We sell robotics sets to schools and hobbyists, who fit their own controller, battery and sensors. We need a small mecanum-wheel robot chassis kit: a bare rolling base with its motors, ready to take those electronics.

1. Volume: 3,000 kits a year.
2. It carries 1 kg on its deck over smooth, dry indoor floors, and drives ahead, sideways and round on the spot.
3. With that load it reaches at least 0.4 m/s on the level and climbs a ramp of 1 in 10.
4. It runs from the owner's 6 V supply and draws about 6 W on the level with full load. The usual driver boards have four channels of 1.5 A, each with a keyed two-pin JST XH header.
5. It stores on its wheels in a tray 220 mm long, 200 mm wide and 70 mm high, and weighs no more than 550 g.
6. Apart from the wheels, nothing hangs lower than 12 mm above the floor, so that it clears mat edges and cables.
7. The front takes an HC-SR04 ultrasonic ranger: two transducers 16 mm across and 26 mm apart, with M1.6 screws on about 41 x 16.5 mm. That pattern varies a little between suppliers.
8. The deck takes a Raspberry Pi (M2.5 screws on 58 x 49 mm), our M4 accessories on an 8 mm pitch, and loose M3 hardware. Motor leads must come up through it.
9. A teacher can change a wheel or a motor with hand tools.
10. The maker is a sheet-metal and plastics moulding shop. Its moulds must open in one straight line, without slides, and assembly is by hand, without jigs.

**Design reasoning**

**Loads to design for**

I estimate the base at 455 g. With 1 kg on deck it weighs 1.455 x 9.81 = 14.3 N, or 3.6 N a wheel. There is no suspension, so on an uneven floor two diagonal wheels may carry it all, 7.2 N each. I allow 5% of the weight as rolling drag, 0.7 N. The ramp adds 1.4 N.

**Decisions**

1. **Motor: a bought 1:48 right-angle gear motor.**
   - At 6 V the common TT type runs free at 200 rpm, stalls at 78 N mm and 1.3 A, and can hold 30 N mm. The driver channels allow 1.5 A.
   - On 30 mm radius wheels the level needs 0.7 x 30 / 4 = 5 N mm each, and the ramp 2.1 x 30 / 4 = 16 N mm.
   - A 1:120 gearbox would turn at 80 rpm, or 0.25 m/s, which is too slow.

2. **Motors lie along the side walls, tail to tail.**
   - The same gearbox and can in a straight line would be 64 mm long, so an opposed pair needs 128 mm. Wheels and couplings take 40.8 mm a side outside the motor faces, which leaves only 118 mm in a 200 mm width.
   - Lying lengthwise, each motor with its plug reaches 62.2 mm from its axle. A 126 mm wheelbase leaves 1.6 mm between facing plugs.

3. **Wheels of 60 mm.** The wall that holds the motor ends 16.5 mm below the axle, so clearance is 13.5 mm. With 50 mm wheels the same wall would clear 8.5 mm and miss the target. Wheels of 70 mm would use the whole tray height and lose a seventh of the push.

4. **One folded shell is both deck and motor mount.**
   - The motors' mounting holes run parallel to their shafts, so they need upright faces. A flat deck would need four added brackets. Folded walls provide the faces, and a front wall holds the ranger.
   - The sheet is 1.5 mm aluminium 5052-H32, with three bends of 1.5 mm inside radius. The rear stays open.
   - If a strip of deck only 20 mm wide carried all 10 N across the 94 mm between the side bends, it would see (10 x 94 / 4) / (20 x 1.5² / 6) = 31 MPa. The sheet yields near 190 MPa.

5. **Two wheels of each hand, alike on the diagonals.** Seen from above, the top rollers form an X. Wheels run against each other then push the base sideways. Four of one hand could not do this.

6. **Nine rollers a wheel, at 45 degrees.** Each tread is 24 mm long and its axis passes 24.2 mm from the axle. I estimate that it touches the floor over 35 of its 40 degrees. Across the gap the wheel drops only 30 x (1 - cos 2.5°) = 0.03 mm.

7. **Pins are trapped between two plates.**
   - Fastening each pin by itself means 36 fixings a kit. Closing two plates over nine pins takes four screws a wheel, 16 a kit.
   - The inner plate grips each 2 mm pin in a 1.97 mm bore, 2.5 mm deep. A 1.7 mm slit lets the mould's blade strip out, and the bore still wraps 240 degrees of the pin. The pins therefore stand without a jig while rollers are slid on.
   - The outer plate's seats are open and flared, so it goes on straight over all nine.
   - A peg set 10 degrees off the mirror plane stops plates of unlike hands from being screwed together.
   - At 7.2 N in mid-span a pin sees (7.2 x 25.6 / 4) / 0.785 = 59 MPa, which is low for steel.

8. **A hard core inside a soft tread.** PA6 runs on the steel pin and bears on the plates' lobes. A 60 Shore A TPE grips the floor. At stall a wheel pushes 78 / 30 = 2.6 N, which puts 2.6 / cos 45° = 3.7 N along the roller. A flange on the core takes this thrust, so the bond does not carry it alone.

9. **Torque passes beside the wheel screw.** An acetal coupling fits the shaft's two flats and drives the wheel through a 6.7 mm hexagon. Crush ribs in both sockets take up the play. A 2.5 x 30 screw only draws the wheel home and reaches 8 mm into the shaft.

10. **Openings follow what the owner fits.**
    - The front has 17 mm windows for the 16 mm transducers, and 2.5 mm holes that give M1.6 screws play for boards that vary.
    - The deck has 2.8 mm holes on 58 x 49, groups of 4.5 mm holes on the 8 mm pitch, 3.3 mm holes and slots for M3, and two 20 mm openings for plugs.
    - The side walls carry a few spare holes midway between the axles.

11. **Leads are held before they are pulled.** A tie round each can grips both leads twice, to keep pulls off the solder tabs. The slack stands in a loop beside the gearbox and pays out as the owner draws the plug up.

**Making**

- Shell: laser cut, folded, drilled at the two corner reliefs, deburred, coated black.
- Outer and inner plates, each in two hands: ABS, injection moulded with a straight pull. Drafts are 1 degree on most walls.
- Spoked centre: black ABS, injection moulded. It carries the screw bosses and the hexagon socket.
- Roller cores: PA6, 108,000 a year, moulded eight at a shot. Treads are injected over them.
- Coupling: acetal, injection moulded and parted at its shoulder.
- Bought: gear motors with leads and plugs, pins, screws, nuts, ties.

**Assembly**

1. Lay an inner plate dome down, press in nine pins and slide a roller down each.
2. Put on the outer plate, drop in the spoked centre and drive four screws from the inner side.
3. Loop and tie each motor's leads. Set the motor against its wall with two M3 x 25 screws and locking nuts, tightened only until snug, because the gearbox is plastic.
4. Press on the couplings, backing up each shaft's inner end.
5. Fit the wheels so that the top rollers form an X, and drive the wheel screws.
6. Check that every roller spins and that all four wheels touch a flat plate.

To service a motor, take off its wheel first, because the wheel covers the motor screws, then pull off the coupling.

**Check against the brief**

1. Volume: met. The repeated pieces are moulded or bought, and the shell needs no press tool.
2. Payload of 1 kg: not yet shown for the shafts, and missed at the deck's front edge. There it would tip the base, 9.8 x 38 = 372 N mm against about 4.5 x 63 = 284. Either the front axle moves forward by about 10 mm, or the buyer agrees to a load limit marked on the deck, which is still to be asked. The weakest piece is the motor's acetal shaft, with a section modulus of about 10 mm³ at its flats. The floor contact wanders along the rollers, up to 33 mm out from the gearbox. With two wheels carrying all, that gives 7.2 x 33 / 10 = 24 MPa, and at stall the side thrust adds 2.6 x 30 / 10 = 8 MPa. Acetal yields near 65 MPa, but this bending reverses with every turn, so fatigue at the step to the flats governs. It must be worked out for the shaft's grade and proved by a loaded running test before release. Driving sideways and turning: to be tested.
3. Speed: met ahead by calculation, 0.59 m/s loaded; sideways to be tested. Ramp: met by calculation with all four wheels driving, 16 of 30 N mm.
4. Supply: stall current met, 1.3 A a channel. Plugs met, two-way JST XH. Power to be tested: the four motors draw 0.7 A running free and 5.2 A stalled, so 0.7 + 4.5 x 5 / 78 = 1.0 A, or 6 W. That is right at the target and depends on the drag.
5. Tray: met, 197 x 179 x 60 mm. Mass: met, 455 g estimated.
6. Clearance: met, 13.5 mm.
7. Ranger: windows met; screw pattern to be tested on sample boards.
8. Deck: holes and openings met. The tie must hold the leads at the tabs yet let the slack slide through as the plug is drawn up; this is to be tested.
9. Service: met for a wheel, with a screwdriver. A motor also needs a 5.5 mm spanner and a new cable tie, and its coupling must be pulled off and pressed onto the new shaft, which is to be tested. Ribs once crushed may grip less after refitting.
10. Straight-pull moulds: no slides needed, but each pin bore must spring open 1.97 - 1.7 = 0.27 mm to release its blade. The first shots must show that the ABS lips survive this, or the slit must be widened. The blades for the pin bores must be ground to size after the first shots. Assembly without jigs: met. The force to press on a coupling, roughly 100 N, is to be tested.

**Weak spot, still open:** the wheel overhangs a plastic shaft. About 20 N on one wheel gives 20 x 33 / 10 = 66 MPa with the contact at its outermost, and there acetal yields. The deck must not be leant on. A separate axle with its own bearings would cure this, but it would add pieces at every corner. The buyer has yet to choose between that and a warning on the deck.

design.py (build123d, millimetres) builds the pieces and their assembly, and ends with product, the parts list, where each made piece names the folder of its shop programs. Its other words: bodies: what moves as one, the first standing still; joins: how the copies of a body hold; joints: a tree, each at 0 in the pose drawn; couples: gears, screws, belts and cables; rolls: how it runs on the floor; cables: drawn only; order: each copy with the way it comes from, and how far; show: about six seconds of the product at work; along: threaded on before the wire is fixed; carries: the load of its use; yearly: how many are made in a year; spec: the ratings, loads, sizes and flows of such a product; drives: what moves each axis; tools: tool points with their payload; tolerances: datums, sizes and fits that matter, by piece. Part 1 of 2:

FILE: design.py
"""Mecanum wheel chassis kit: a folded shell, four TT gear motors, four 60 mm wheels. The front looks toward -y."""
from functools import cache
from math import acos, cos, degrees, pi, prod, radians, sin, tan

from build123d import *


# ---------------------------------------------------------------- layout
WHEEL_R = 30
TRACK, WHEELBASE = 148, 126
MIDDLE_Y = 6                                # midway between the axles
# Name, side (+1 left), end (+1 rear), and how far the wheel stands turned.
CORNERS = [("front right", -1, -1, 157), ("front left", 1, -1, 22), ("rear left", 1, 1, 27), ("rear right", -1, 1, 22)]

# ---------------------------------------------------------------- shell
SHEET, BEND_R = 1.5, 1.5
SHELL_W, WALL_H = 100, 33
FRONT_Y, REAR_Y, DECK_Z = -98, 97, 46.5
SEAM_LIP, RELIEF_D = 0.8, 1.5               # below the bends the walls reach toward the open corner seam
FRONT_CORNER_R, SIDE_CORNER_R = 5, 4
GRID, FINE_GRID = 8, 7
GRID_HOLE, M3_HOLE, SMALL_HOLE = 4.5, 3.3, 2.8              # M4, M3 and M2.5 screws pass after coating
OPENING_D, OPENINGS_Y = 20, (-25, 2.5)
CLUSTER_X, REAR_CLUSTER_Y, ROWS_Y, FINE_GRID_Y = 40, 82, -60, -88.5
BOARD_HOLES = [(24.5, 35.5), (24.5, 93.5), (21, 27.5), (21, 89), (27.5, 10.5), (44.5, 10.5)]  # the first two, mirrored: Raspberry Pi, 58 x 49
SLOT_W = M3_HOLE
LONG_SLOT, LONG_SLOT_Y, LONG_SLOT_PITCH = 42, 58, 13
DECK_SLOT, DECK_SLOT_X = 17, 36
WINDOW_D, WINDOW_X, WINDOW_Z = 17, 13, 31                   # for the transducers of an HC-SR04 ranger: 16 across, 26 apart
RANGER_HOLE, RANGER_HOLE_X, RANGER_HOLE_Z = 2.5, 20.5, 8.25         # an HC-SR04 board's 41 x 16.5, with play for M1.6 screws in boards of 40 x 16 to 42 x 17
CUTOUT_W, CUTOUT_H, CUTOUT_Z = 11, 5, 7.7                           # below and above the windows' middle; 1 of web is left beside them
CUTOUT_RADII = (0.5, 1), (2, 0.5)                                   # of the lower and the upper cut-out: its lower corners, its upper corners
LOW_ROW_Z, FRONT_SLOT, FRONT_SLOT_X = 17.2, 18, 33
HUB_HOLE, SPARE_HOLE_Y, LUG_HOLE = 5, 21, 3.5
SHAFT_HOLE, NUB_HOLE, SCREW_HOLE = 9.5, 4.6, 3.4

# ---------------------------------------------------------------- rollers
ROLLERS, ROLLER_ANGLE = 9, 45
ROLLER_AT = 24.2                            # from the axle to a roller's axis
TREAD_L, TREAD_END_R, TREAD_EDGE = 24, 4.5, 0.4
CORE_L, CORE_R, CORE_END_R = 25, 3.3, 2.6
FLANGE_R, FLANGE_W = 4.3, 2                 # round the core's middle
CORE_BORE, JOURNAL_L = 2.2, 5               # the bore widens from its journal to both ends
PIN_D, PIN_L, PIN_CHAMFER = 2, 30, 0.2
PIN_DEPTH, PIN_PRESS, PIN_SLIT = 2.5, 0.03, 1.7     # the pin's bore in the inner plate: its depth, how much smaller it is, and the slit along it
ROLLER_PLAY, PIN_PLAY = 0.3, 0.25           # at each end of the core, and at the pin's outer end
SEAT_FLARE, SEAT_LEAN = (0.4, 1.8), 8       # the outer plate's seats widen between these distances from the pin's axis, and their end walls lean
SLIP_PLAY = 0.15                            # least play across a moulded seat that a piece is pushed into

# ---------------------------------------------------------------- wheel plates (z outward from the wheel's middle plane)
DRAFT, SLIM_DRAFT, LEAD_IN, ROOT_R = 1, 0.6, 0.4, 0.5
FACE_Z, RIM_Z = 15.3, 9.6                   # the crest of the dome, and its rim
CREST_R, RIM_R, DOME_MID, RIM_LAND = 17.2, 24.6, (21.8, 13), 1.2
MOUTH_R, CUP_R, MOUTH_EDGE = 15.9, 14.7, 0.8
LOBE_AT, LOBE_LONG, LOBE_WIDE = (19.9, 9.6), 7.3, 4.3               # the tips stay 1 inside the rolling circle
LOBE_HIGH, LOBE_DEEP, LOBE_LEAN, LOBE_BLEND = 5.1, 3.7, 0.7, 2
NOTCH_END_R, NOTCH_MID_R, NOTCH_LIFT, NOTCH_REACH = 4.8, 6.6, 0.8, 12             # behind the rollers
DRUM_R, GROOVE_R, GROOVE_TOP_R, GROOVE_Z = 17.2, 22.4, 19.8, 12.4   # under the dome
JOINT_Z, OUTER_FLOOR, INNER_FLOOR = -4, 2.4, 2                      # where the two plates meet
SPIGOT_D, SPIGOT_H, PEG_D, PEG_H = 15, 2, 4.4, 1.6
PEG_ANGLE = 10                                                      # off the mirror plane, so that plates of unlike hands can't be screwed together
PLATE_SCREWS, SCREW_AT, SCREW_ANGLE = 4, 11, 45                     # the peg stands on the same circle
PLATE_SCREW, PLATE_SCREW_HOLE = (2.2, 9.5), 2.5

# ---------------------------------------------------------------- spoked centre and coupling
CENTRE_Z, CENTRE_R, CENTRE_RING = 11.6, 14.5, 1.3
GATE_FLAT = 0.3                                                     # on the ring, so that the gate's vestige clears the cup
SPOKES, SPOKE_W, SPOKE_ROOT, SPOKE_SPREAD, SPOKE_BLEND, SPOKE_CREST = 5, 1.3, 7, 17, 0.6, 0.4
BOSS_D, BOSS_SINK, BOSS_PILOT, BOSS_FLOOR = 4.8, 0.8, 1.75, 1.1
SOCKET_D, SOCKET_L, CENTRE_HOLE, CENTRE_FLOOR = 10.8, 11.3, 3.3, 1.6
COUPLING_L, COLLAR_D = 27.3, 8.6
HEX_AF, HEX_L, COUPLING_BORE = 6.7, 11.8, 2.8
SHAFT_SEAT = 7                                                      # the socket for a TT motor's shaft
RIB_R, RIB_CRUSH, RIB_AT, RIB_RAMP = 0.4, 0.05, 1.2, 0.8            # crush ribs in both sockets: a pair on a flat, each so far off its middle
WHEEL_SCREW = (2.5, 30)

# ---------------------------------------------------------------- TT gear motor (z along its shaft toward the wall, x toward its can)
BOX_NOSE, BOX_END, BOX_H, BOX_W, BOX_R, BOX_WALL = 11.2, 25.8, 22.5, 18.8, 4.5, 1.3     # gearbox
NECK_L, NECK_D, NECK_W, ROOM_END = 11.4, 22.3, 17, 21.8                 # neck round the can; end of the gears' room
TAB_L, TAB_T, TAB_HOLE = 5, 3, 2.7                                      # tab on the nose
MOUNT_X, MOUNT_PITCH, MOUNT_HOLE, MOUNT_BOSS = 20.6, 17.5, 3.1, 4.8     # mounting holes
SHAFT_D, SHAFT_FLATS, SHAFT_OUT, SHAFT_PILOT = 5.4, 3.7, 9, 1.9         # output shaft
AXLE_X, AXLE_D, AXLE_L, NUB_D, NUB_H = 11.25, 1.5, 17.8, 4, 2           # gear axle and the nub over it
CASE_SCREW_AT, CASE_SCREW, CASE_HEAD, CASE_SINK = (23.6, 5.6), (1.8, 13), (3.2, 1.4), 1.8
LUG_X, LUG_L, LUG_W, LUG_H = 30, 1.8, 2.2, 1.6                          # lugs for the strap
CAN_D, CAN_W, CAN_L, CAN_WALL, BUSH_D, BUSH_L = 20, 15, 20, 0.5, 6, 1.6     # 130-size can
CAP_L, CAP_WALL, CAP_FLOOR, TAIL_L = 5, 2, 1, 2                         # end cap
ROTOR_SHAFT, ARMATURE_D, ARMATURE_L, POLE_GAP = 2, 12.6, 9, 1.5
MAGNET_L, MAGNET_W, AIR_GAP = 12, 10.6, 0.4
STRAP_W, STRAP_T, STRAP_STEP = 9, 0.8, 3
TERMINAL_Y, TERMINAL_W, TERMINAL_T, TERMINAL_OUT = 5.8, 1.8, 0.4, 4.5   # solder tabs
CAPACITOR_D, CAPACITOR_T, CAPACITOR_Z = 4.4, 1.8, -9.5
# Driver's and follower's teeth from the motor on, 3 x 4 x 1.5 x 2.67 = 48
CROWN_STAGE, SECOND_STAGE, THIRD_STAGE, OUTPUT_STAGE = (8, 24), (9, 36), (18, 27), (12, 32)
MODULE, BACKLASH, RUN_PLAY = 0.5, 0.12, 0.1
PINION_L, GEAR_W, CROWN_DISC, CROWN_FACE = 4.5, 1.8, 1, 1.2
CROWN_Z, SECOND_Z, THIRD_Z = -3.7, -1.1, 2.8                            # levels of the large gears
MOTOR_SCREW_L = 25
LEAD_D, PLUG_SIZE, PLUG_PITCH = 1.3, (7.3, 7.7, 4.1), 2.5               # 26 AWG leads, JST XH plug
LEAD_TURN_R, LOOP_X, LOOP_Z, RETURN_Y = 5.2, 13, (-33, -15), 3.2        # the leads' slack stands in a loop beside the gearbox
PLUG_X, PLUG_Z = 54.5, -13.5                                            # where the leads enter the plug
TIE_X, TIE_W, TIE_T, TIE_HEAD = 42.5, 1.8, 0.8, 3.2                     # cable tie round the can

# ---------------------------------------------------------------- sizes that follow
OUTER_R = SHEET + BEND_R
SIDE_BEND, FRONT_BEND = SHELL_W / 2 - OUTER_R, FRONT_Y + OUTER_R        # where the deck's flat ends
WALL_TOP, HEM_Z, WALL_IN = DECK_Z - OUTER_R, DECK_Z - WALL_H, SHELL_W / 2 - SHEET
LOBE_FACE = CORE_L / 2 + ROLLER_PLAY
PIN_FOOT = LOBE_FACE + PIN_DEPTH                                        # from a roller's middle to its pin's inner end
COUPLING_Z = WALL_IN + SHAFT_OUT - SHAFT_SEAT - TRACK / 2
SOCKET_FLOOR_Z = COUPLING_Z + COUPLING_L
WELL_Z = SOCKET_FLOOR_Z + CENTRE_FLOOR
BOSS_SEAT_Z = JOINT_Z + OUTER_FLOOR - BOSS_SINK
ROOM_Z = BOX_W / 2 - BOX_WALL
GEAR_END = ROOM_Z - RUN_PLAY
CROWN_R = MODULE * CROWN_STAGE[1] / 2
PINION_X = AXLE_X + CROWN_R - 2 * MODULE
CROWN_TOP, SECOND_TOP = SECOND_Z + GEAR_W + 2 * RUN_PLAY, THIRD_Z + GEAR_W + 2 * RUN_PLAY
CAN_END = BOX_END + CAN_L
CAP_END = CAN_END + CAP_L
TERMINAL_X, TERMINAL_TIP = CAN_END + CAP_L / 2, -CAN_W / 2 - TERMINAL_OUT
TIED_Z = -(CAN_W + LEAD_D) / 2                                          # the leads, where they lie on the can
RETURN_Z = TIED_Z - STRAP_T                                             # and where they come back over the strap
SIDES = (-1, 1)
UP = (Align.CENTER, Align.CENTER, Align.MIN)
DOWN = (Align.CENTER, Align.CENTER, Align.MAX)


def hole(u, v, d):
    return u, v, d, d, d / 2


# Openings as (u, v, length along u, length along v, corner radius, or lower and upper radius): x, y on the deck; x, z on the front wall; y, z on the side walls.
DECK_OPENINGS = [
    *[hole(i * FINE_GRID, FINE_GRID_Y + j * FINE_GRID, M3_HOLE) for j in range(3) for i in (-1, 0, 1)],
    *[hole(i * 2 * GRID, ROWS_Y + j * GRID, GRID_HOLE) for j in range(3) for i in (-1, 0, 1)],
    *[hole(s * (CLUSTER_X - i * GRID), j * GRID / 2, GRID_HOLE) for s in SIDES for j in SIDES for i in range(3)],
    *[hole(s * (CLUSTER_X - i * GRID), REAR_CLUSTER_Y + j * GRID, GRID_HOLE) for s in SIDES for j in range(2) for i in range(2)],
    *[hole(s * x, y, SMALL_HOLE) for s in SIDES for x, y in BOARD_HOLES],
    *[hole(0, y, OPENING_D) for y in OPENINGS_Y],
    *[(i * LONG_SLOT_PITCH, LONG_SLOT_Y, SLOT_W, LONG_SLOT, SLOT_W / 2) for i in (-1, 0, 1)],
    *[(s * DECK_SLOT_X, FINE_GRID_Y, DECK_SLOT, SLOT_W, SLOT_W / 2) for s in SIDES],
]
FRONT_OPENINGS = [
    *[hole(s * RANGER_HOLE_X, WINDOW_Z + j * RANGER_HOLE_Z, RANGER_HOLE) for s in SIDES for j in SIDES],
    *[hole(s * FINE_GRID, LOW_ROW_Z, M3_HOLE) for s in SIDES],
    *[(s * FRONT_SLOT_X, LOW_ROW_Z, FRONT_SLOT, SLOT_W, SLOT_W / 2) for s in SIDES],
    *[(0, WINDOW_Z + j * CUTOUT_Z, CUTOUT_W, CUTOUT_H, r) for j, r in zip(SIDES, CUTOUT_RADII)],
    *[hole(s * WINDOW_X, WINDOW_Z, WINDOW_D) for s in SIDES],
]
SIDE_OPENINGS = [
    *[hole(MIDDLE_Y + i * FINE_GRID, WHEEL_R + j * FINE_GRID, SMALL_HOLE) for i, j in ((1, 0), (0, 1), (-1, 0), (0, -1))],
    *[hole(MIDDLE_Y + end * SPARE_HOLE_Y, WHEEL_R, SMALL_HOLE) for end in SIDES],
    hole(MIDDLE_Y, WHEEL_R, HUB_HOLE),
    *[hole(MIDDLE_Y + end * (WHEELBASE / 2 - x), WHEEL_R + z, d) for end in SIDES for x, z, d in (     # the face of a TT gear motor
        (LUG_X, 0, LUG_HOLE), (MOUNT_X, MOUNT_PITCH / 2, SCREW_HOLE), (MOUNT_X, -MOUNT_PITCH / 2, SCREW_HOLE), (AXLE_X, 0, NUB_HOLE), (0, 0, SHAFT_HOLE))],
]


def polar(r, angle):
    return r * cos(radians(angle)), r * sin(radians(angle))


def slope(height, angle=DRAFT):
    return height * tan(radians(angle))


# ================================================================ shell
def openings(rows):
    with BuildSketch() as sketch:
        for u, v, long, wide, r in rows:
            with Locations((u, v)):
                if isinstance(r, tuple):
                    Rectangle(long, wide)
                    for corners, radius in zip(sketch.vertices(Select.LAST).group_by(Axis.Y), r):
                        fillet([sketch.vertices().sort_by_distance(corner)[0] for corner in corners], radius)
                elif long == wide:
                    Circle(r)
                else:
                    SlotOverall(max(long, wide), 2 * r, rotation=0 if long > wide else 90)
    return sketch.sketch


def bend_section(u):
    """A quarter ring that leaves the deck at u and turns down toward +u."""
    with BuildSketch() as section:
        with Locations((u, WALL_TOP)):
            Circle(OUTER_R)
            Circle(BEND_R, mode=Mode.SUBTRACT)
            Rectangle(OUTER_R, OUTER_R, align=Align.MIN, mode=Mode.INTERSECT)
    return section.sketch


def make_shell():
    """Deck, two side walls and the front wall; the rear is open."""
    front_half, side_start, lip_z = SIDE_BEND + SEAM_LIP, FRONT_BEND - SEAM_LIP, WALL_TOP - SEAM_LIP
    side_bend, front_bend = bend_section(SIDE_BEND), bend_section(-FRONT_BEND)
    deck_holes, front_holes, side_holes = openings(DECK_OPENINGS), openings(FRONT_OPENINGS), openings(SIDE_OPENINGS)
    with BuildPart() as shell:
        with BuildSketch(Plane.YZ.offset(WALL_IN)) as side_wall:
            Polygon((side_start, HEM_Z), (REAR_Y, HEM_Z), (REAR_Y, WALL_TOP), (FRONT_BEND, WALL_TOP), (side_start, lip_z), align=None)
            fillet(side_wall.vertices().group_by(Axis.Y)[0], SIDE_CORNER_R)
            add(side_holes, mode=Mode.SUBTRACT)
        extrude(amount=SHEET)
        extrude(Plane.XZ.offset(-REAR_Y) * side_bend, REAR_Y - FRONT_BEND)
        mirror(about=Plane.YZ)
        with BuildSketch(Plane.XY.offset(DECK_Z)):
            with Locations((0, FRONT_BEND)):
                Rectangle(2 * SIDE_BEND, REAR_Y - FRONT_BEND, align=(Align.CENTER, Align.MIN))
            add(deck_holes, mode=Mode.SUBTRACT)
        extrude(amount=-SHEET)
        extrude(Plane((0, 0, 0), x_dir=(0, -1, 0), z_dir=(-1, 0, 0)) * front_bend, SIDE_BEND, both=True)
        with BuildSketch(Plane.XZ.offset(-FRONT_Y)) as front_wall:
            Polygon((-front_half, HEM_Z), (front_half, HEM_Z), (front_half, lip_z), (SIDE_BEND, WALL_TOP), (-SIDE_BEND, WALL_TOP), (-front_half, lip_z), align=None)
            fillet(front_wall.vertices().group_by(Axis.Y)[0], FRONT_CORNER_R)
            add(front_holes, mode=Mode.SUBTRACT)
        extrude(amount=-SHEET)
        with Locations((0, FRONT_BEND, DECK_Z)), GridLocations(2 * SIDE_BEND, 0, 2, 1):
            Hole(RELIEF_D / 2, OUTER_R)
    return shell.part


# ================================================================ wheel plates
# A plate lies with its dome up. Across the first roller: x is radial, z runs along the pin toward this plate's lobe.
ROLLER_PLANE = Plane((ROLLER_AT, 0, 0), x_dir=(1, 0, 0), z_dir=(0, *polar(1, ROLLER_ANGLE)))


def lobe_half(height, lean):
    """Half of a teardrop lobe: ellipses that shrink from the rim's level to the height given."""
    latitudes = 4, 20, 36, 52, 66, 78, 87       # the first is the draft at the rim
    start = sin(radians(latitudes[0]))
    with BuildPart() as half:
        for latitude in latitudes:
            size, rise = polar(1, latitude)
            share = (rise - start) / (1 - start)
            with BuildSketch(Plane.XY.offset(RIM_Z + height * share)):
                with Locations((LOBE_AT[0] - lean * share, LOBE_AT[1])):
                    Ellipse(LOBE_LONG * size, LOBE_WIDE * size, rotation=180)
        loft()
    return half.part


@cache
def plate_dome():
    """The skin above the rim: a dome with its lobes blended in."""
    lobe = lobe_half(LOBE_HIGH, LOBE_LEAN)
    with BuildPart() as dome:
        with BuildSketch(Plane.XZ):
            with BuildLine():
                Polyline((CREST_R, FACE_Z), (0, FACE_Z), (0, RIM_Z), (RIM_R, RIM_Z))
                Spline((RIM_R, RIM_Z), DOME_MID, (CREST_R, FACE_Z), tangents=(polar(1, 110), polar(1, 175)))
            make_face()
        revolve(axis=Axis.Z)
        with PolarLocations(0, ROLLERS):
            add(lobe)
        fillet(dome.edges(Select.NEW).filter_by_position(Axis.Z, RIM_Z + RIM_LAND, FACE_Z), LOBE_BLEND)
    return dome.part


def plate_underside(inner):
    """All below the rim: the drum down to the other plate, the lobes' undersides, and the spigot or the peg."""
    joint = -JOINT_Z if inner else JOINT_Z
    lobe = lobe_half(-LOBE_DEEP, 0)
    with BuildPart() as under:
        with BuildSketch(Plane.XZ):
            Polygon((0, joint), (DRUM_R + 1, joint), (DRUM_R + 1, RIM_Z - RIM_LAND), (RIM_R - slope(RIM_LAND, 10), RIM_Z - RIM_LAND),
                    (RIM_R, RIM_Z), (0, RIM_Z), align=None)
        revolve(axis=Axis.Z)
        with PolarLocations(0, ROLLERS):
            add(lobe)
        with BuildSketch(Plane.XY.offset(joint)):
            if inner:
                Circle((SPIGOT_D - SLIP_PLAY) / 2)
            else:
                with Locations(polar(SCREW_AT, PEG_ANGLE)):
                    Circle(PEG_D / 2)
        extrude(amount=-(SPIGOT_H if inner else PEG_H))
        chamfer(under.edges().group_by(Axis.Z)[0], LEAD_IN)
    return under.part


def open_slot(half_width, lift, reach):
    """Round at the top and open below, so that the mould draws straight out of it."""
    with BuildSketch() as slot:
        with BuildLine():
            ThreePointArc((-half_width, -lift), (0, -lift - half_width), (half_width, -lift))
            Polyline((half_width, -lift), (half_width + slope(reach), reach), (-half_width - slope(reach), reach), (-half_width, -lift))
        make_face()
    return slot.sketch


def slit_bore():
    """The inner plate's seat: it wraps two thirds round the pin, which so stands by itself even where the fit runs slack.
    The mould's blade strips out through the slit"""
    r, half = (PIN_D - PIN_PRESS) / 2, PIN_SLIT / 2
    lip = (r ** 2 - half ** 2) ** 0.5
    with BuildSketch() as section:
        with BuildLine():
            ThreePointArc((-half, lip), (0, -r), (half, lip))
            Polyline((half, lip), (half + slope(NOTCH_REACH), NOTCH_REACH), (-half - slope(NOTCH_REACH), NOTCH_REACH), (-half, lip))
        make_face()
    return section.sketch


def flared_slot():
    """The outer plate's seat: its flanks widen toward the open side, to gather the standing pin as the plate comes down"""
    half, (start, end) = (PIN_D + SLIP_PLAY) / 2, SEAT_FLARE
    flank = (half, 0), (half + slope(start), start), (half + LEAD_IN, end), (half + LEAD_IN + slope(NOTCH_REACH), NOTCH_REACH)
    with BuildSketch() as section:
        with BuildLine():
            ThreePointArc((-half, 0), (0, -half), (half, 0))
            Polyline(*flank, *[(-x, y) for x, y in reversed(flank)])
        make_face()
    return section.sketch


def pin_seat(inner):
    """The pin is pressed down onto the floor of the inner seat. In the outer one a wall across its end keeps it from the open side"""
    section, floor, lean = (slit_bore(), PIN_FOOT, 2 * DRAFT) if inner else (flared_slot(), PIN_L - PIN_FOOT + PIN_PLAY, SEAT_LEAN)
    with BuildPart() as seat:
        extrude(ROLLER_PLANE.offset(floor) * section, floor - TREAD_L / 2, dir=-ROLLER_PLANE.z_dir)
        pin_corner = ROLLER_PLANE.from_local_coords((0, PIN_D / 2 - PIN_CHAMFER, floor))
        split(bisect_by=Plane(pin_corner, z_dir=(0, *polar(1, lean))), keep=Keep.BOTTOM)
        if inner:
            with Locations(ROLLER_PLANE.offset(LOBE_FACE)):     # lead-in
                Cone(PIN_D / 2 + PIN_CHAMFER + LEAD_IN, PIN_D / 2 + PIN_CHAMFER - LEAD_IN, 2 * LEAD_IN)
    return seat.part


@cache
def plate_hollows(inner):
    """What is cut from below: the groove between drum and rim, and for each roller a notch up to the lobe's face and a seat for the pin."""
    seat = pin_seat(inner)
    with BuildPart() as notch:
        loft([ROLLER_PLANE.offset(z) * open_slot(r, NOTCH_LIFT, NOTCH_REACH) for z, r in ((0, NOTCH_MID_R), (LOBE_FACE, NOTCH_END_R))])
        add(seat)
    with BuildPart() as hollows:
        with BuildSketch(Plane.XZ) as groove:
            foot = JOINT_Z - 1
            Polygon((DRUM_R - slope(GROOVE_Z - foot), foot), (GROOVE_R + slope(RIM_Z - foot, 3), foot), (GROOVE_R, RIM_Z - ROOT_R),
                    (GROOVE_TOP_R, GROOVE_Z), (DRUM_R, GROOVE_Z), align=None)
            fillet(groove.vertices().group_by(Axis.Y)[-1], MOUTH_EDGE)
        revolve(axis=Axis.Z)
        with PolarLocations(0, ROLLERS):
            add(notch.part)
    return hollows.part


def plate_cup(inner):
    """What is cut from above: the cup, and the holes through its floor."""
    joint = -JOINT_Z if inner else JOINT_Z
    floor = joint + (INNER_FLOOR if inner else OUTER_FLOOR)
    with BuildPart() as cup:
        with BuildSketch(Plane.XZ) as section:
            bore, foot = (SOCKET_D + 2 * SLIP_PLAY, joint - SPIGOT_H) if inner else (SPIGOT_D, joint)
            corner, mouth = (CUP_R - slope(CENTRE_Z - floor), floor), (MOUTH_R - MOUTH_EDGE / 4, FACE_Z - MOUTH_EDGE)
            Polygon((0, foot), (bore / 2, foot), (bore / 2 + slope(floor - foot), floor), corner, (CUP_R, CENTRE_Z),
                    mouth, (mouth[0] + MOUTH_EDGE, FACE_Z), (0, FACE_Z), align=None)
            fillet(section.vertices().sort_by_distance(mouth)[0], 2 * MOUTH_EDGE)
            fillet(section.vertices().sort_by_distance(corner)[0], ROOT_R)
        revolve(axis=Axis.Z)
        with Locations((0, 0, floor)):
            with PolarLocations(SCREW_AT, PLATE_SCREWS, SCREW_ANGLE):
                Cylinder(PLATE_SCREW_HOLE / 2, floor - joint, align=DOWN)
                if not inner:
                    Cylinder(BOSS_D / 2 + SLIP_PLAY, BOSS_SINK, align=DOWN)
        if inner:
            with BuildSketch(Plane.XY.offset(joint)):
                with PolarLocations(SCREW_AT, 1, -PEG_ANGLE):
                    SlotOverall(PEG_D + 1, PEG_D + SLIP_PLAY)
            extrude(amount=INNER_FLOOR)
    return cup.part


@cache
def plate(inner):
    dome, underside, hollows, cup = plate_dome(), plate_underside(inner), plate_hollows(inner), plate_cup(inner)
    with BuildPart() as built:
        add(dome)
        add(underside)
        add(hollows, mode=Mode.SUBTRACT)
        add(cup, mode=Mode.SUBTRACT)
    return built.part


def make_right_outer_plate():
    return plate(inner=False)


def make_left_outer_plate():
    return plate(inner=False).mirror(Plane.XZ)


def make_right_inner_plate():
    return plate(inner=True)


def make_left_inner_plate():
    return plate(inner=True).mirror(Plane.XZ)


# ================================================================ centre, coupling, rollers
def two_flats(d, flats):
    with BuildSketch() as section:
        Circle(d / 2)
        Rectangle(d + 1, flats, mode=Mode.INTERSECT)
    return section.sketch


def crush_rib(length, lean):
    """A round rib along z for a socket's wall on the +x side, with its crest RIB_CRUSH into what goes in at x = 0, and a ramp at its start"""
    with BuildPart() as rib:
        with Locations(Pos(RIB_R - RIB_CRUSH, 0) * Rot(Y=-lean)):
            Cone(RIB_R / 2, RIB_R, RIB_RAMP, align=UP)
            with Locations((0, 0, RIB_RAMP)):
                Cylinder(RIB_R, length - RIB_RAMP, align=UP)
    return rib.part


def make_spoked_centre():
    """Five V-shaped spokes on a closed floor, round a five-sided well for the wheel screw."""
    with BuildSketch() as pockets:
        Circle(CENTRE_R - CENTRE_RING)
        for k in range(SPOKES):
            angle, pitch = k * 360 / SPOKES, 360 / SPOKES
            for end in (polar(CENTRE_R, angle - SPOKE_SPREAD), polar(CENTRE_R, angle + SPOKE_SPREAD), polar(SPOKE_ROOT, angle + pitch)):
                SlotArc(Edge.make_line(polar(SPOKE_ROOT, angle), end), SPOKE_W, mode=Mode.SUBTRACT)
        fillet(pockets.vertices(), SPOKE_BLEND)
    rib = crush_rib(SOCKET_L, SLIM_DRAFT)
    with BuildPart() as centre:
        with BuildSketch(Plane.XY.offset(CENTRE_Z)):
            Circle(CENTRE_R)
            split(bisect_by=Plane.YZ.offset(CENTRE_R - GATE_FLAT), keep=Keep.BOTTOM)
        extrude(amount=SOCKET_FLOOR_Z - CENTRE_Z, taper=DRAFT)
        extrude(Plane.XY.offset(CENTRE_Z) * pockets.sketch, WELL_Z - CENTRE_Z, taper=DRAFT, mode=Mode.SUBTRACT)
        fillet(centre.edges().filter_by_position(Axis.Z, WELL_Z - 0.01, WELL_Z + 0.01), LEAD_IN)
        fillet(centre.faces().sort_by(Axis.Z)[-1].inner_wires().edges(), SPOKE_CREST)
        with BuildSketch(Plane.XY.offset(SOCKET_FLOOR_Z)):      # bosses for the plate screws
            with PolarLocations(SCREW_AT, PLATE_SCREWS, SCREW_ANGLE):
                Circle(BOSS_D / 2)
        extrude(amount=BOSS_SEAT_Z - SOCKET_FLOOR_Z, taper=SLIM_DRAFT)
        with BuildSketch(Plane.XY.offset(BOSS_SEAT_Z)):
            with PolarLocations(SCREW_AT, PLATE_SCREWS, SCREW_ANGLE):
                Circle(BOSS_PILOT / 2)
        extrude(amount=WELL_Z - BOSS_FLOOR - BOSS_SEAT_Z, taper=SLIM_DRAFT, mode=Mode.SUBTRACT)
        with BuildSketch(Plane.XY.offset(SOCKET_FLOOR_Z)):      # socket for the coupling's hexagon
            Circle(SOCKET_D / 2 + slope(SOCKET_L, SLIM_DRAFT))
        extrude(amount=-SOCKET_L, taper=SLIM_DRAFT)
        fillet(centre.faces().filter_by(Plane.XY).sort_by(SortBy.AREA)[-1].inner_wires().edges(), ROOT_R)
        with BuildSketch(Plane.XY.offset(SOCKET_FLOOR_Z - HEX_L)):
            RegularPolygon((HEX_AF + SLIP_PLAY) / 2, 6, major_radius=False)
        extrude(amount=HEX_L, taper=SLIM_DRAFT, mode=Mode.SUBTRACT)
        chamfer(centre.edges().group_by(Axis.Z)[0], LEAD_IN)
        ribs_z = SOCKET_FLOOR_Z - SOCKET_L + LEAD_IN            # six ribs take up the hexagon's play
        with Locations((0, 0, ribs_z)), PolarLocations(HEX_AF / 2 - slope(HEX_L - SOCKET_L + LEAD_IN, SLIM_DRAFT), 3, 30), GridLocations(0, 2 * RIB_AT, 1, 2):
            add(rib)
        with Locations((0, 0, WELL_Z)):
            Hole(CENTRE_HOLE / 2, CENTRE_FLOOR)
    return centre.part


def make_coupling():
    collar_l = COUPLING_L - HEX_L
    socket, rib = two_flats(SHAFT_D + SLIP_PLAY, SHAFT_FLATS + SLIP_PLAY), crush_rib(SHAFT_SEAT, 0)
    with BuildPart() as coupling:
        with BuildSketch(Plane.XY.offset(collar_l)):
            Circle(COLLAR_D / 2)
        extrude(amount=-collar_l, taper=SLIM_DRAFT)
        with BuildSketch(Plane.XY.offset(collar_l)):
            RegularPolygon(HEX_AF / 2, 6, major_radius=False)
        extrude(amount=HEX_L, taper=SLIM_DRAFT)
        chamfer(coupling.edges().group_by(Axis.Z)[-1], LEAD_IN)
        extrude(socket, SHAFT_SEAT, mode=Mode.SUBTRACT)
        chamfer(coupling.faces().sort_by(Axis.Z)[0].inner_wires().edges(), LEAD_IN)
        with Locations((0, 0, LEAD_IN)):        # four ribs grip the shaft's flats and two its round sides
            with PolarLocations(SHAFT_FLATS / 2, 2, 90), GridLocations(0, 2 * RIB_AT, 1, 2):
                add(rib)
            with PolarLocations(SHAFT_D / 2, 2):
                add(rib)
        with BuildSketch(Plane.XZ):             # the wheel screw's way
            waist = COUPLING_BORE / 2
            Polygon((0, 0), (waist + slope(collar_l, SLIM_DRAFT), 0), (waist, collar_l), (waist + slope(HEX_L, SLIM_DRAFT), COUPLING_L), (0, COUPLING_L), align=None)
        revolve(axis=Axis.Z, mode=Mode.SUBTRACT)
    return coupling.part


def core_outline():
    half = (FLANGE_R, FLANGE_W / 2), (CORE_R, FLANGE_W / 2), (CORE_END_R + slope((CORE_L - TREAD_L) / 2, 5), TREAD_L / 2), (CORE_END_R, CORE_L / 2)
    return *[(r, -z) for r, z in reversed(half)], *half


def make_roller_core():
    """Its flange locks the tread both ways, and its ends stand clear of the rubber to bear on the lobes."""
    mouth = CORE_BORE / 2 + slope((CORE_L - JOURNAL_L) / 2, SLIM_DRAFT)
    with BuildPart() as core:
        with BuildSketch(Plane.XZ):
            Polygon(*core_outline(), (mouth, CORE_L / 2), (CORE_BORE / 2, JOURNAL_L / 2), (CORE_BORE / 2, -JOURNAL_L / 2), (mouth, -CORE_L / 2), align=None)
        revolve(axis=Axis.Z)
        chamfer([face.inner_wires().edge() for face in core.faces().filter_by(Plane.XY)], LEAD_IN / 2)
    return core.part


def make_roller_tread():
    """A barrel whose outline, seen along the axle, is the wheel's rolling circle: 60 Shore A, in a grade that bonds to the PA6 core."""
    ends = (TREAD_END_R, -TREAD_L / 2), (TREAD_END_R, TREAD_L / 2)
    with BuildPart() as tread:
        with BuildSketch(Plane.XZ) as section:
            with BuildLine():
                ThreePointArc(ends[0], (WHEEL_R - ROLLER_AT, 0), ends[1])
                Polyline(ends[0], *core_outline()[1:-1], ends[1])
            make_face()
            fillet([section.vertices().sort_by_distance(end)[0] for end in ends], TREAD_EDGE)
        revolve(axis=Axis.Z)
    return tread.part


# ================================================================ standard parts
def make_roller_pin():
    with BuildPart() as pin:
        Cylinder(PIN_D / 2, PIN_L, align=UP)
        chamfer(pin.edges().filter_by(GeomType.CIRCLE), PIN_CHAMFER)
    return pin.part


def pan_screw(d, length, head_d, head_h, point, tip_d):
    with BuildPart() as screw:
        with BuildSketch(Plane.XZ):
            with BuildLine():
                Polyline((0, head_h), (0, -length), (tip_d / 2, -length), (d / 2, point - length), (d / 2, 0), (head_d / 2, 0), (head_d / 2, 0.45 * head_h))
                ThreePointArc((head_d / 2, 0.45 * head_h), (0.41 * head_d, 0.82 * head_h), (0.26 * head_d, head_h))
                Line((0.26 * head_d, head_h), (0, head_h))
            make_face()
        revolve(axis=Axis.Z)
        for plane in (Plane.XZ, Plane.YZ):      # cross recess
            with BuildSketch(plane):
                Polygon((-0.27 * head_d, head_h), (-0.06 * head_d, 0.25 * head_h), (0.06 * head_d, 0.25 * head_h), (0.27 * head_d, head_h), align=None)
            extrude(amount=0.06 * head_d, both=True, mode=Mode.SUBTRACT)
    return screw.part


def tapping_screw(d, length):
    return pan_screw(d, length, 1.9 * d, 0.83 * d, 0.8 * d, 0.2 * d)


def make_plate_screw():
    return tapping_screw(*PLATE_SCREW)


def make_wheel_screw():
    return tapping_screw(*WHEEL_SCREW)


def make_motor_screw():
    return pan_screw(3, MOTOR_SCREW_L, 5.6, 2.4, 0.35, 2.3)


def make_motor_nut():
    """Its nylon insert keeps it on, since the gearbox bears only a light clamp."""
    with BuildPart() as nut:
        with BuildSketch():
            RegularPolygon(5.5 / 2, 6, major_radius=False)
        extrude(amount=2.4)
        with BuildSketch(Plane.XZ):
            Polygon((1.5, 0), (2.75, 0), (3.2, 0.35), (3.2, 2.05), (2.75, 2.4), (1.5, 2.4), align=None)
        revolve(axis=Axis.Z, mode=Mode.INTERSECT)
        with BuildSketch(Plane.XZ):
            Polygon((1.5, 2.4), (2.6, 2.4), (2.6, 3.6), (2.2, 4), (1.5, 4), align=None)
        revolve(axis=Axis.Z)
    return nut.part


# ================================================================ the bought TT gear motor, part by part
def across(x):
    """The plane across the motor's can at x."""
    return Plane.YZ.offset(x)


@cache
def gearbox_case():
    neck, can = two_flats(NECK_D, NECK_W), two_flats(CAN_D, CAN_W)
    with BuildPart() as case:
        with BuildSketch() as outline:
            with Locations((-BOX_NOSE, 0)):
                Rectangle(BOX_NOSE + BOX_END, BOX_H, align=(Align.MIN, Align.CENTER))
            fillet(outline.vertices().group_by(Axis.X)[0], BOX_R)
        extrude(amount=BOX_W / 2, both=True)
        with BuildSketch():                     # room for the gears
            with Locations((BOX_WALL - BOX_NOSE, 0)):
                RectangleRounded(BOX_NOSE - BOX_WALL + ROOM_END - BOX_WALL, BOX_H - 2 * BOX_WALL, BOX_R - BOX_WALL, align=(Align.MIN, Align.CENTER))
            with Locations((MOUNT_X, 0)), GridLocations(0, MOUNT_PITCH, 1, 2):
                Circle(MOUNT_BOSS / 2, mode=Mode.SUBTRACT)
        extrude(amount=ROOM_Z, both=True, mode=Mode.SUBTRACT)
        extrude(across(BOX_END) * neck, NECK_L)
        extrude(across(BOX_END) * can, NECK_L, mode=Mode.SUBTRACT)
        with BuildSketch(across(BOX_END)):
            Circle(BUSH_D / 2)
        extrude(amount=MOUNT_X - BOX_END, mode=Mode.SUBTRACT)
        with Locations((-BOX_NOSE - TAB_L / 2, 0)):
            Box(TAB_L, TAB_L, TAB_T)
            Hole(TAB_HOLE / 2, TAB_T)
        with Locations((LUG_X, 0, 0)):          # lugs for the strap
            Box(LUG_L, LUG_W, NECK_W + 2 * LUG_H)
            Box(LUG_L, LUG_W, CAN_W, mode=Mode.SUBTRACT)
        with Locations((AXLE_X, 0, BOX_W / 2)):
            Cylinder(NUB_D / 2, NUB_H, align=UP)
        with Locations((AXLE_X, 0)):
            Cylinder(AXLE_D / 2, AXLE_L, mode=Mode.SUBTRACT)
        Hole((SHAFT_D + RUN_PLAY) / 2)
        with Locations((MOUNT_X, 0)), GridLocations(0, MOUNT_PITCH, 1, 2):
            Hole(MOUNT_HOLE / 2)
        with Locations((CASE_SCREW_AT[0], 0, BOX_W / 2)), GridLocations(0, 2 * CASE_SCREW_AT[1], 1, 2):
            CounterBoreHole(CASE_SCREW[0] / 2, CASE_HEAD[0] / 2 + RUN_PLAY, CASE_SINK, CASE_SINK + CASE_SCREW[1] + 1)
    return case.part


def make_gearbox_outer_half():
    return split(gearbox_case(), Plane.XY, Keep.TOP)


def make_gearbox_inner_half():
    return split(gearbox_case(), Plane.XY, Keep.BOTTOM)


def make_gearbox_screw():
    return pan_screw(*CASE_SCREW, *CASE_HEAD, 1, 0.6)


def make_gear_axle():
    with BuildPart() as axle:
        Cylinder(AXLE_D / 2, AXLE_L)
    return axle.part


def spur(teeth, module, first_tooth):
    """An involute outline, 20 degrees, with its first tooth at the angle given."""
    pitch_r = module * teeth / 2
    base_r, root_r, tip_r = pitch_r * cos(radians(20)), pitch_r - 1.25 * module, pitch_r + 0.8 * module

    def half_angle(r):
        pressure = acos(min(base_r / r, 1))
        return degrees((pi * module - BACKLASH) / (4 * pitch_r) + tan(radians(20)) - radians(20) - tan(pressure) + pressure)

    radii = root_r, (max(base_r, root_r) + pitch_r) / 2 if teeth > 20 else pitch_r, tip_r
    with BuildSketch() as outline:
        with BuildLine():
            for k in range(teeth):
                angle = first_tooth + k * 360 / teeth
                rising, falling = ([polar(r, angle + s * half_angle(r)) for r in radii] for s in SIDES)
                ThreePointArc(*rising)
                Line(rising[-1], falling[-1])
                ThreePointArc(*falling)
                Line(falling[0], polar(root_r, angle + 360 / teeth - half_angle(root_r)))
        make_face()
    return outline.sketch


def stage_gear(stage, which, on_axle):
    """The driver (0) or follower (1) of a spur stage. Gears on the axle turn a gap to the output shaft."""
    teeth = stage[which]
    return spur(teeth, 2 * AXLE_X / sum(stage), 180 + 180 / teeth if on_axle else 0)


def make_crown_gear():
    root_z, tip_z = CROWN_Z + CROWN_DISC, MODULE * (0.7 - CROWN_STAGE[0] / 2)
    root_w, tip_w = 1.7 * MODULE, 0.4 * MODULE
    small = stage_gear(SECOND_STAGE, 0, True)
    with BuildPart() as tooth:
        with BuildSketch(across(CROWN_R)):
            Polygon((-root_w / 2, root_z), (root_w / 2, root_z), (tip_w / 2, tip_z), (-tip_w / 2, tip_z), align=None)
        extrude(amount=CROWN_FACE / 2, both=True)
    with BuildPart() as gear:
        with Locations((0, 0, CROWN_Z)):
            Cylinder(CROWN_R + CROWN_FACE / 2 + RUN_PLAY, CROWN_DISC, align=UP)
            Cylinder(NUB_D / 2, CROWN_Z + GEAR_END, align=DOWN)
        with PolarLocations(0, CROWN_STAGE[1]):
            add(tooth.part)
        extrude(Plane.XY.offset(root_z) * small, CROWN_TOP - root_z)
        Hole((AXLE_D + RUN_PLAY) / 2)
    return gear.part


def make_second_gear():
    """It runs loose on the output shaft."""
    large, small = stage_gear(SECOND_STAGE, 1, False), stage_gear(THIRD_STAGE, 0, False)
    with BuildPart() as gear:
        extrude(Plane.XY.offset(SECOND_Z) * large, GEAR_W)
        extrude(Plane.XY.offset(SECOND_Z + GEAR_W) * small, SECOND_TOP - SECOND_Z - GEAR_W)
        with Locations((0, 0, SECOND_Z)):
            Cylinder(SHAFT_D / 2 + 1, SECOND_Z + GEAR_END, align=DOWN)
        Hole((SHAFT_D + RUN_PLAY) / 2)
    return gear.part


def make_third_gear():
    large, small = stage_gear(THIRD_STAGE, 1, True), stage_gear(OUTPUT_STAGE, 0, True)
    with BuildPart() as gear:
        extrude(Plane.XY.offset(THIRD_Z) * large, GEAR_W)
        extrude(Plane.XY.offset(THIRD_Z + GEAR_W) * small, GEAR_END - THIRD_Z - GEAR_W)
        with Locations((0, 0, THIRD_Z)):
            Cylinder(NUB_D / 2, THIRD_Z - CROWN_TOP - RUN_PLAY, align=DOWN)
        Hole((AXLE_D + RUN_PLAY) / 2)
    return gear.part


def make_output_shaft():
    wheel, end = stage_gear(OUTPUT_STAGE, 1, False), two_flats(SHAFT_D, SHAFT_FLATS)
    with BuildPart() as shaft:
        Cylinder(SHAFT_D / 2, BOX_W + SHAFT_OUT - SHAFT_SEAT)
        extrude(end, BOX_W / 2 + SHAFT_OUT, both=True)
        extrude(Plane.XY.offset(GEAR_END) * wheel, SECOND_TOP + RUN_PLAY - GEAR_END)
        for side in SIDES:
            with Locations((0, 0, side * (BOX_W + SHAFT_OUT) / 2)):
                Cylinder(SHAFT_PILOT / 2, SHAFT_OUT, mode=Mode.SUBTRACT)
    return shaft.part


def make_motor_pinion():
    teeth = CROWN_STAGE[0]
    outline = spur(teeth, MODULE, 270 + 180 / teeth)
    with BuildPart() as pinion:
        extrude(across(PINION_X) * outline, PINION_L)
        with Locations(across(PINION_X)):
            Hole(ROTOR_SHAFT / 2)
    return pinion.part


def make_motor_stator():
    """The steel can with its front bush and two ferrite magnets."""
    can, room = two_flats(CAN_D, CAN_W), two_flats(CAN_D - 2 * CAN_WALL, CAN_W - 2 * CAN_WALL)
    with BuildPart() as stator:
        extrude(across(BOX_END) * can, CAN_L)
        extrude(across(BOX_END + CAN_WALL) * room, CAN_L, mode=Mode.SUBTRACT)
        with BuildSketch(across(BOX_END + CAN_L / 2)):
            Circle(CAN_D / 2 - CAN_WALL)
            Circle(ARMATURE_D / 2 + AIR_GAP, mode=Mode.SUBTRACT)
            Rectangle(CAN_D, MAGNET_W, mode=Mode.INTERSECT)
        extrude(amount=MAGNET_L / 2, both=True)
        with Locations(across(BOX_END)):
            Cylinder(BUSH_D / 2, BUSH_L, align=DOWN)
            Hole((ROTOR_SHAFT + RUN_PLAY / 2) / 2)
    return stator.part


def make_motor_rotor():
    """Shaft, three wound poles and commutator."""
    with BuildPart() as rotor:
        with BuildSketch(across(BOX_END + CAN_L / 2)):
            Circle(ARMATURE_D / 2)
            with PolarLocations(ARMATURE_D / 2, 3):
                Rectangle(ARMATURE_D / 2, POLE_GAP, mode=Mode.SUBTRACT)
        extrude(amount=ARMATURE_L / 2, both=True)
        with BuildSketch(across(BOX_END + CAN_WALL + RUN_PLAY)):
            Circle(ROTOR_SHAFT)
        extrude(amount=CAN_L + CAP_L - CAP_FLOOR - CAN_WALL - 2 * RUN_PLAY)
        with BuildSketch(across(PINION_X)):
            Circle(ROTOR_SHAFT / 2)
        extrude(amount=CAP_END + TAIL_L + CAN_WALL - PINION_X)
    return rotor.part


def make_motor_end_cap():
    can, room = two_flats(CAN_D, CAN_W), two_flats(CAN_D - 2 * CAP_WALL, CAN_W - 2 * CAP_WALL)
    with BuildPart() as cap:
        extrude(across(CAN_END) * can, CAP_L)
        fillet(cap.edges().group_by(Axis.X)[-1], CAP_FLOOR)
        extrude(across(CAN_END) * room, CAP_L - CAP_FLOOR, mode=Mode.SUBTRACT)
        with Locations(across(CAP_END)):
            Cylinder(BUSH_D / 2, TAIL_L, align=UP)
            Hole((ROTOR_SHAFT + RUN_PLAY / 2) / 2)
        with Locations((TERMINAL_X, 0, 0)), GridLocations(0, 2 * TERMINAL_Y, 1, 2):
            Box(TERMINAL_W, TERMINAL_T, CAN_W, align=DOWN, mode=Mode.SUBTRACT)
    return cap.part


def make_motor_terminal():
    """A brush leaf's end, which stands out of the end cap as a solder tab."""
    with BuildPart() as tab:
        with Locations((0, 0, TERMINAL_TIP)):
            Box(TERMINAL_W, TERMINAL_T, -TERMINAL_TIP, align=UP)
    return tab.part


def make_motor_capacitor():
    """A ceramic disc with a leg on each tab."""
    with BuildPart() as capacitor:
        Cylinder(CAPACITOR_D / 2, CAPACITOR_T)
        fillet(capacitor.edges().filter_by(GeomType.CIRCLE), 0.4 * CAPACITOR_T)
        Cylinder(TERMINAL_T / 2, 2 * TERMINAL_Y - TERMINAL_T, rotation=(90, 0, 0))
    return capacitor.part


def make_motor_strap():
    """It passes round the end cap and hooks on both lugs."""
    neck_end = BOX_END + NECK_L
    with BuildPart() as strap:
        for t, mode in ((STRAP_T, Mode.ADD), (0, Mode.SUBTRACT)):
            half = [(BOX_END + 1, NECK_W / 2 + t), (neck_end + t / 2, NECK_W / 2 + t), (neck_end + STRAP_STEP + t / 2, CAN_W / 2 + t), (CAP_END + t, CAN_W / 2 + t)]
            with BuildSketch(Plane.XZ) as outline:
                Polygon(*[(x, -z) for x, z in half], *reversed(half), align=None)
                fillet(outline.vertices().group_by(Axis.X)[-1], CAP_FLOOR + t)
            extrude(amount=STRAP_W / 2, both=True, mode=mode)
        with Locations((LUG_X, 0, 0)):
            Box(LUG_L, LUG_W + 0.4, BOX_W, mode=Mode.SUBTRACT)
        with Locations(across(CAP_END)):
            Hole(BUSH_D / 2 + RUN_PLAY, TAIL_L)
    return strap.part


def make_motor_plug():
    """JST XH housing, two ways, with its two keying ribs. The leads come in along +y."""
    wide, long, high = PLUG_SIZE
    with BuildPart() as plug:
        Box(wide - 1.6, long, high)
        with Locations((0, 0.4 - long / 2, 0)):
            Box(wide, 0.8, high)
        with Locations((0, 0, -high / 2)), GridLocations(PLUG_PITCH + 1.4, 0, 2, 1):
            Box(0.8, long, 0.6, align=DOWN)
        with Locations((0, long / 2, 0)), GridLocations(PLUG_PITCH, 0, 2, 1):
            Box(0.9, long, 0.9, mode=Mode.SUBTRACT)
    return plug.part


def make_cable_tie():
    """Drawn tight round can, strap and both leads, which pass it twice: no pull reaches the solder tabs, and loop and plug stay by the motor. Its tail is cut off."""
    over_leads = RETURN_Z - LEAD_D / 2
    shoulder = (CAN_D ** 2 - CAN_W ** 2) ** 0.5 / 2, CAN_W / 2
    with BuildSketch() as bundle:
        with BuildLine():
            top = Polyline((0, CAN_W / 2 + STRAP_T), (STRAP_W / 2, CAN_W / 2 + STRAP_T), shoulder)
            flank = ThreePointArc(top @ 1, (CAN_D / 2, 0), polar(CAN_D / 2, -35))
            Polyline(flank @ 1, (TERMINAL_Y + LEAD_D / 4, TIED_Z - LEAD_D / 2), (RETURN_Y + LEAD_D / 4, over_leads), (0, over_leads))
            mirror(about=Plane.YZ)
        make_face()
    with BuildPart() as tie:
        with BuildSketch(across(TIE_X)):
            offset(bundle.sketch, TIE_T)
            add(bundle.sketch, mode=Mode.SUBTRACT)
        extrude(amount=TIE_W / 2, both=True)
        with Locations((TIE_X, 0, over_leads)):
            Box(TIE_HEAD, TIE_HEAD, TIE_HEAD, align=DOWN)
    return tie.part


# ================================================================ places
def axle_plane(side, end, x):
    return Plane((side * x, MIDDLE_Y + end * WHEELBASE / 2, WHEEL_R), x_dir=(0, -end, 0), z_dir=(side, 0, 0))


def is_left_hand(side, end):
    """Like wheels stand on a diagonal, and the top rollers form an X."""
    return side * end > 0

# Turns of each gear for one of the gear before it, from the output shaft back to the rotor.
GEARING = [-OUTPUT_STAGE[1] / OUTPUT_STAGE[0], -THIRD_STAGE[1] / THIRD_STAGE[0], -SECOND_STAGE[1] / SECOND_STAGE[0], CROWN_STAGE[1] / CROWN_STAGE[0]]
MOTORS, SHAFTS, THIRDS, SECONDS, CROWNS, ROTORS, WHEELS, PINS, PLUGS = ([] for _ in range(9))
for _, side, end, turned in CORNERS:
    motor, on_axle = axle_plane(side, end, WALL_IN - BOX_W / 2).location, Pos(AXLE_X, 0)
    third, second, crown, rotor = (turned * prod(GEARING[:k]) for k in (1, 2, 3, 4))
    MOTORS.append(motor)
    SHAFTS.append(motor * Rot(Z=turned))
    THIRDS.append(motor * on_axle * Rot(Z=third))
    SECONDS.append(motor * Rot(Z=second))
    CROWNS.append(motor * on_axle * Rot(Z=crown))
    ROTORS.append(motor * Rot(X=rotor))
    WHEELS.append(axle_plane(side, end, TRACK / 2).location * Rot(Z=turned))
    lean = (90 - ROLLER_ANGLE) * (1 if is_left_hand(side, end) else -1)
    PINS.append([WHEELS[-1] * Rot(Z=k * 360 / ROLLERS) * Pos(ROLLER_AT, 0) * Rot(X=lean) for k in range(ROLLERS)])
    PLUGS.append(motor * Pos(PLUG_X + PLUG_SIZE[1] / 2, 0, PLUG_Z) * Rot(Z=90))
LEFT_WHEELS = [wheel for wheel, (_, side, end, _) in zip(WHEELS, CORNERS) if is_left_hand(side, end)]
RIGHT_WHEELS = [wheel for wheel, (_, side, end, _) in zip(WHEELS, CORNERS) if not is_left_hand(side, end)]
ALL_PINS = [pin for pins in PINS for pin in pins]
MOUNTS = [motor * Pos(MOUNT_X, s * MOUNT_PITCH / 2) for motor in MOTORS for s in SIDES]
FLIP = Rot(X=180)

if __name__ == "__main__":
    right_outer, left_outer, right_inner, left_inner = make_right_outer_plate(), make_left_outer_plate(), make_right_inner_plate(), make_left_inner_plate()
    centre, coupling, core, tread, pin = make_spoked_centre(), make_coupling(), make_roller_core(), make_roller_tread(), make_roller_pin()
    plate_screw, wheel_screw, motor_screw, nut = make_plate_screw(), make_wheel_screw(), make_motor_screw(), make_motor_nut()
    outer_half, inner_half, case_screw, axle = make_gearbox_outer_half(), make_gearbox_inner_half(), make_gearbox_screw(), make_gear_axle()
    crown_gear, second_gear, third_gear, shaft = make_crown_gear(), make_second_gear(), make_third_gear(), make_output_shaft()
    stator, armature, pinion, cap, strap = make_motor_stator(), make_motor_rotor(), make_motor_pinion(), make_motor_end_cap(), make_motor_strap()
    terminal, capacitor, plug, tie = make_motor_terminal(), make_motor_capacitor(), make_motor_plug(), make_cable_tie()
    assembly = Compound(children=[
        Location() * make_shell(),  # Shell-1
        *[wheel * right_outer for wheel in RIGHT_WHEELS],  # Right outer plate
        *[wheel * left_outer for wheel in LEFT_WHEELS],  # Left outer plate
        *[wheel * FLIP * right_inner for wheel in RIGHT_WHEELS],  # Right inner plate
        *[wheel * FLIP * left_inner for wheel in LEFT_WHEELS],  # Left inner plate
        *[wheel * centre for wheel in WHEELS],  # Spoked centre
        *[place * core for place in ALL_PINS],  # Roller core
        *[place * tread for place in ALL_PINS],  # Roller tread
        *[place * Pos(Z=-PIN_FOOT) * pin for place in ALL_PINS],  # Roller pin
        *[wheel * place * Pos(Z=JOINT_Z - INNER_FLOOR) * FLIP * plate_screw for wheel in WHEELS for place in PolarLocations(SCREW_AT, PLATE_SCREWS, SCREW_ANGLE)],  # Plate screw
        *[wheel * Pos(Z=COUPLING_Z) * coupling for wheel in WHEELS],  # Coupling
        *[wheel * Pos(Z=WELL_Z) * wheel_screw for wheel in WHEELS],  # Wheel screw
        *[mount * Pos(Z=BOX_W / 2 + SHEET) * motor_screw for mount in MOUNTS],  # Motor screw
        *[mount * Pos(Z=-BOX_W / 2) * FLIP * nut for mount in MOUNTS],  # Motor nut
        *[motor * outer_half for motor in MOTORS],  # Gearbox outer half
        *[motor * inner_half for motor in MOTORS],  # Gearbox inner half
        *[motor * Pos(CASE_SCREW_AT[0], s * CASE_SCREW_AT[1], BOX_W / 2 - CASE_SINK) * case_screw for motor in MOTORS for s in SIDES],  # Gearbox screw
        *[motor * Pos(AXLE_X, 0) * axle for motor in MOTORS],  # Gear axle
        *[place * crown_gear for place in CROWNS],  # Crown gear
        *[place * second_gear for place in SECONDS],  # Second gear
        *[place * third_gear for place in THIRDS],  # Third gear
        *[place * shaft for place in SHAFTS],  # Output shaft
        *[motor * stator for motor in MOTORS],  # Motor stator
        *[place * armature for place in ROTORS],  # Motor rotor
        *[place * pinion for place in ROTORS],  # Motor pinion
        *[motor * cap for motor in MOTORS],  # Motor end cap
        *[motor * strap for motor in MOTORS],  # Motor strap
        *[motor * Pos(TERMINAL_X, s * TERMINAL_Y) * terminal for motor in MOTORS for s in SIDES],  # Motor terminal
        *[motor * Pos(TERMINAL_X, 0, CAPACITOR_Z) * capacitor for motor in MOTORS],  # Motor capacitor
        *[place * plug for place in PLUGS],  # Motor plug
        *[motor * tie for motor in MOTORS],  # Cable tie
    ])

# ================================================================ product
GEAR_MOTOR = "TT gear motor 3-6 V 1.3 A, 130 brushed DC motor with 1:48 gearbox and 100 nF suppression capacitor"
# Part: finish, material, grams; 30 g in all.
GEAR_MOTOR_PARTS = {
    "Gearbox outer half": ("#f2c81e plastic", "ABS", 3.4), "Gearbox inner half": ("#f2c81e plastic", "ABS", 3.4),
    "Gearbox screw": ("zinc steel", "steel", 0.3), "Gear axle": ("steel", "steel", 0.2),
    "Crown gear": ("white plastic", "acetal (POM)", 0.3), "Second gear": ("white plastic", "acetal (POM)", 0.8),
    "Third gear": ("white plastic", "acetal (POM)", 0.4), "Output shaft": ("white plastic", "acetal (POM)", 1.5),
    "Motor stator": ("zinc steel", "steel", 9.5), "Motor rotor": ("copper", "steel", 7.5), "Motor pinion": ("white plastic", "acetal (POM)", 0.1),
    "Motor end cap": ("black plastic", "PA6", 1.3), "Motor strap": ("clear", "PVC", 0.6), "Motor terminal": ("brass", "brass C260", 0.07),
    "Motor capacitor": ("orange plastic", "ceramic", 0.2),
}
YELLOW = "#ecc426 plastic"


def point(place, *local):
    return [round(v, 4) for v in (place * Pos(*local or (0, 0, 0))).position]


def way(place, *local):
    return [round(v, 6) for v in (place * Pos(*local)).position - place.position]


def copies(piece, corner, each=1):
    return [f"{piece}-{corner * each + k + 1}" for k in range(each)]


def lead(corner, pole):
    """From a motor's tab under the cable tie, round a loop that stays clear of the shaft's inner end, under the tie again and into the plug."""
    r, (far, near), out_y, back_y = LEAD_TURN_R, LOOP_Z, pole * TERMINAL_Y, pole * RETURN_Y
    tie_start, tie_end = TIE_X - TIE_W / 2, TIE_X + TIE_W / 2
    # Places on the motor, each with the lead's heading in degrees from x toward z.
    path = [(TERMINAL_X - TERMINAL_W / 2, out_y, TIED_Z - LEAD_D / 2, 180), (tie_end, out_y, TIED_Z, 180), (tie_start, out_y, TIED_Z, 180),
            (tie_start - r, out_y, TIED_Z - r, -90), (tie_start - r, out_y, far + r, -90), (tie_start - 2 * r, out_y, far, 180),
            (LOOP_X + r, back_y, far, 180), (LOOP_X, back_y, far + r, 90), (LOOP_X, back_y, near - r, 90), (LOOP_X + r, back_y, near, 0),
            (BOX_END + NECK_L, back_y, -(NECK_W + LEAD_D) / 2 - STRAP_T - 0.2, 18),
            (tie_start, back_y, RETURN_Z, 0), (tie_end, back_y, RETURN_Z, 0), (PLUG_X, pole * PLUG_PITCH / 2, PLUG_Z, 0)]
    motor = MOTORS[corner]
    return [["frame", point(motor, x, y, z), way(motor * Rot(Y=-heading), 1, 0, 0)] for x, y, z, heading in path]


BORES = [point(turn * ROLLER_PLANE.location, 0, 0, PIN_FOOT - PIN_DEPTH / 2) for turn in PolarLocations(0, ROLLERS)]
bodies = {"frame": ["Shell-1"]}
joints, joins, couples, drives, wheels, roller_steps, motor_steps, wheel_steps = ([] for _ in range(8))
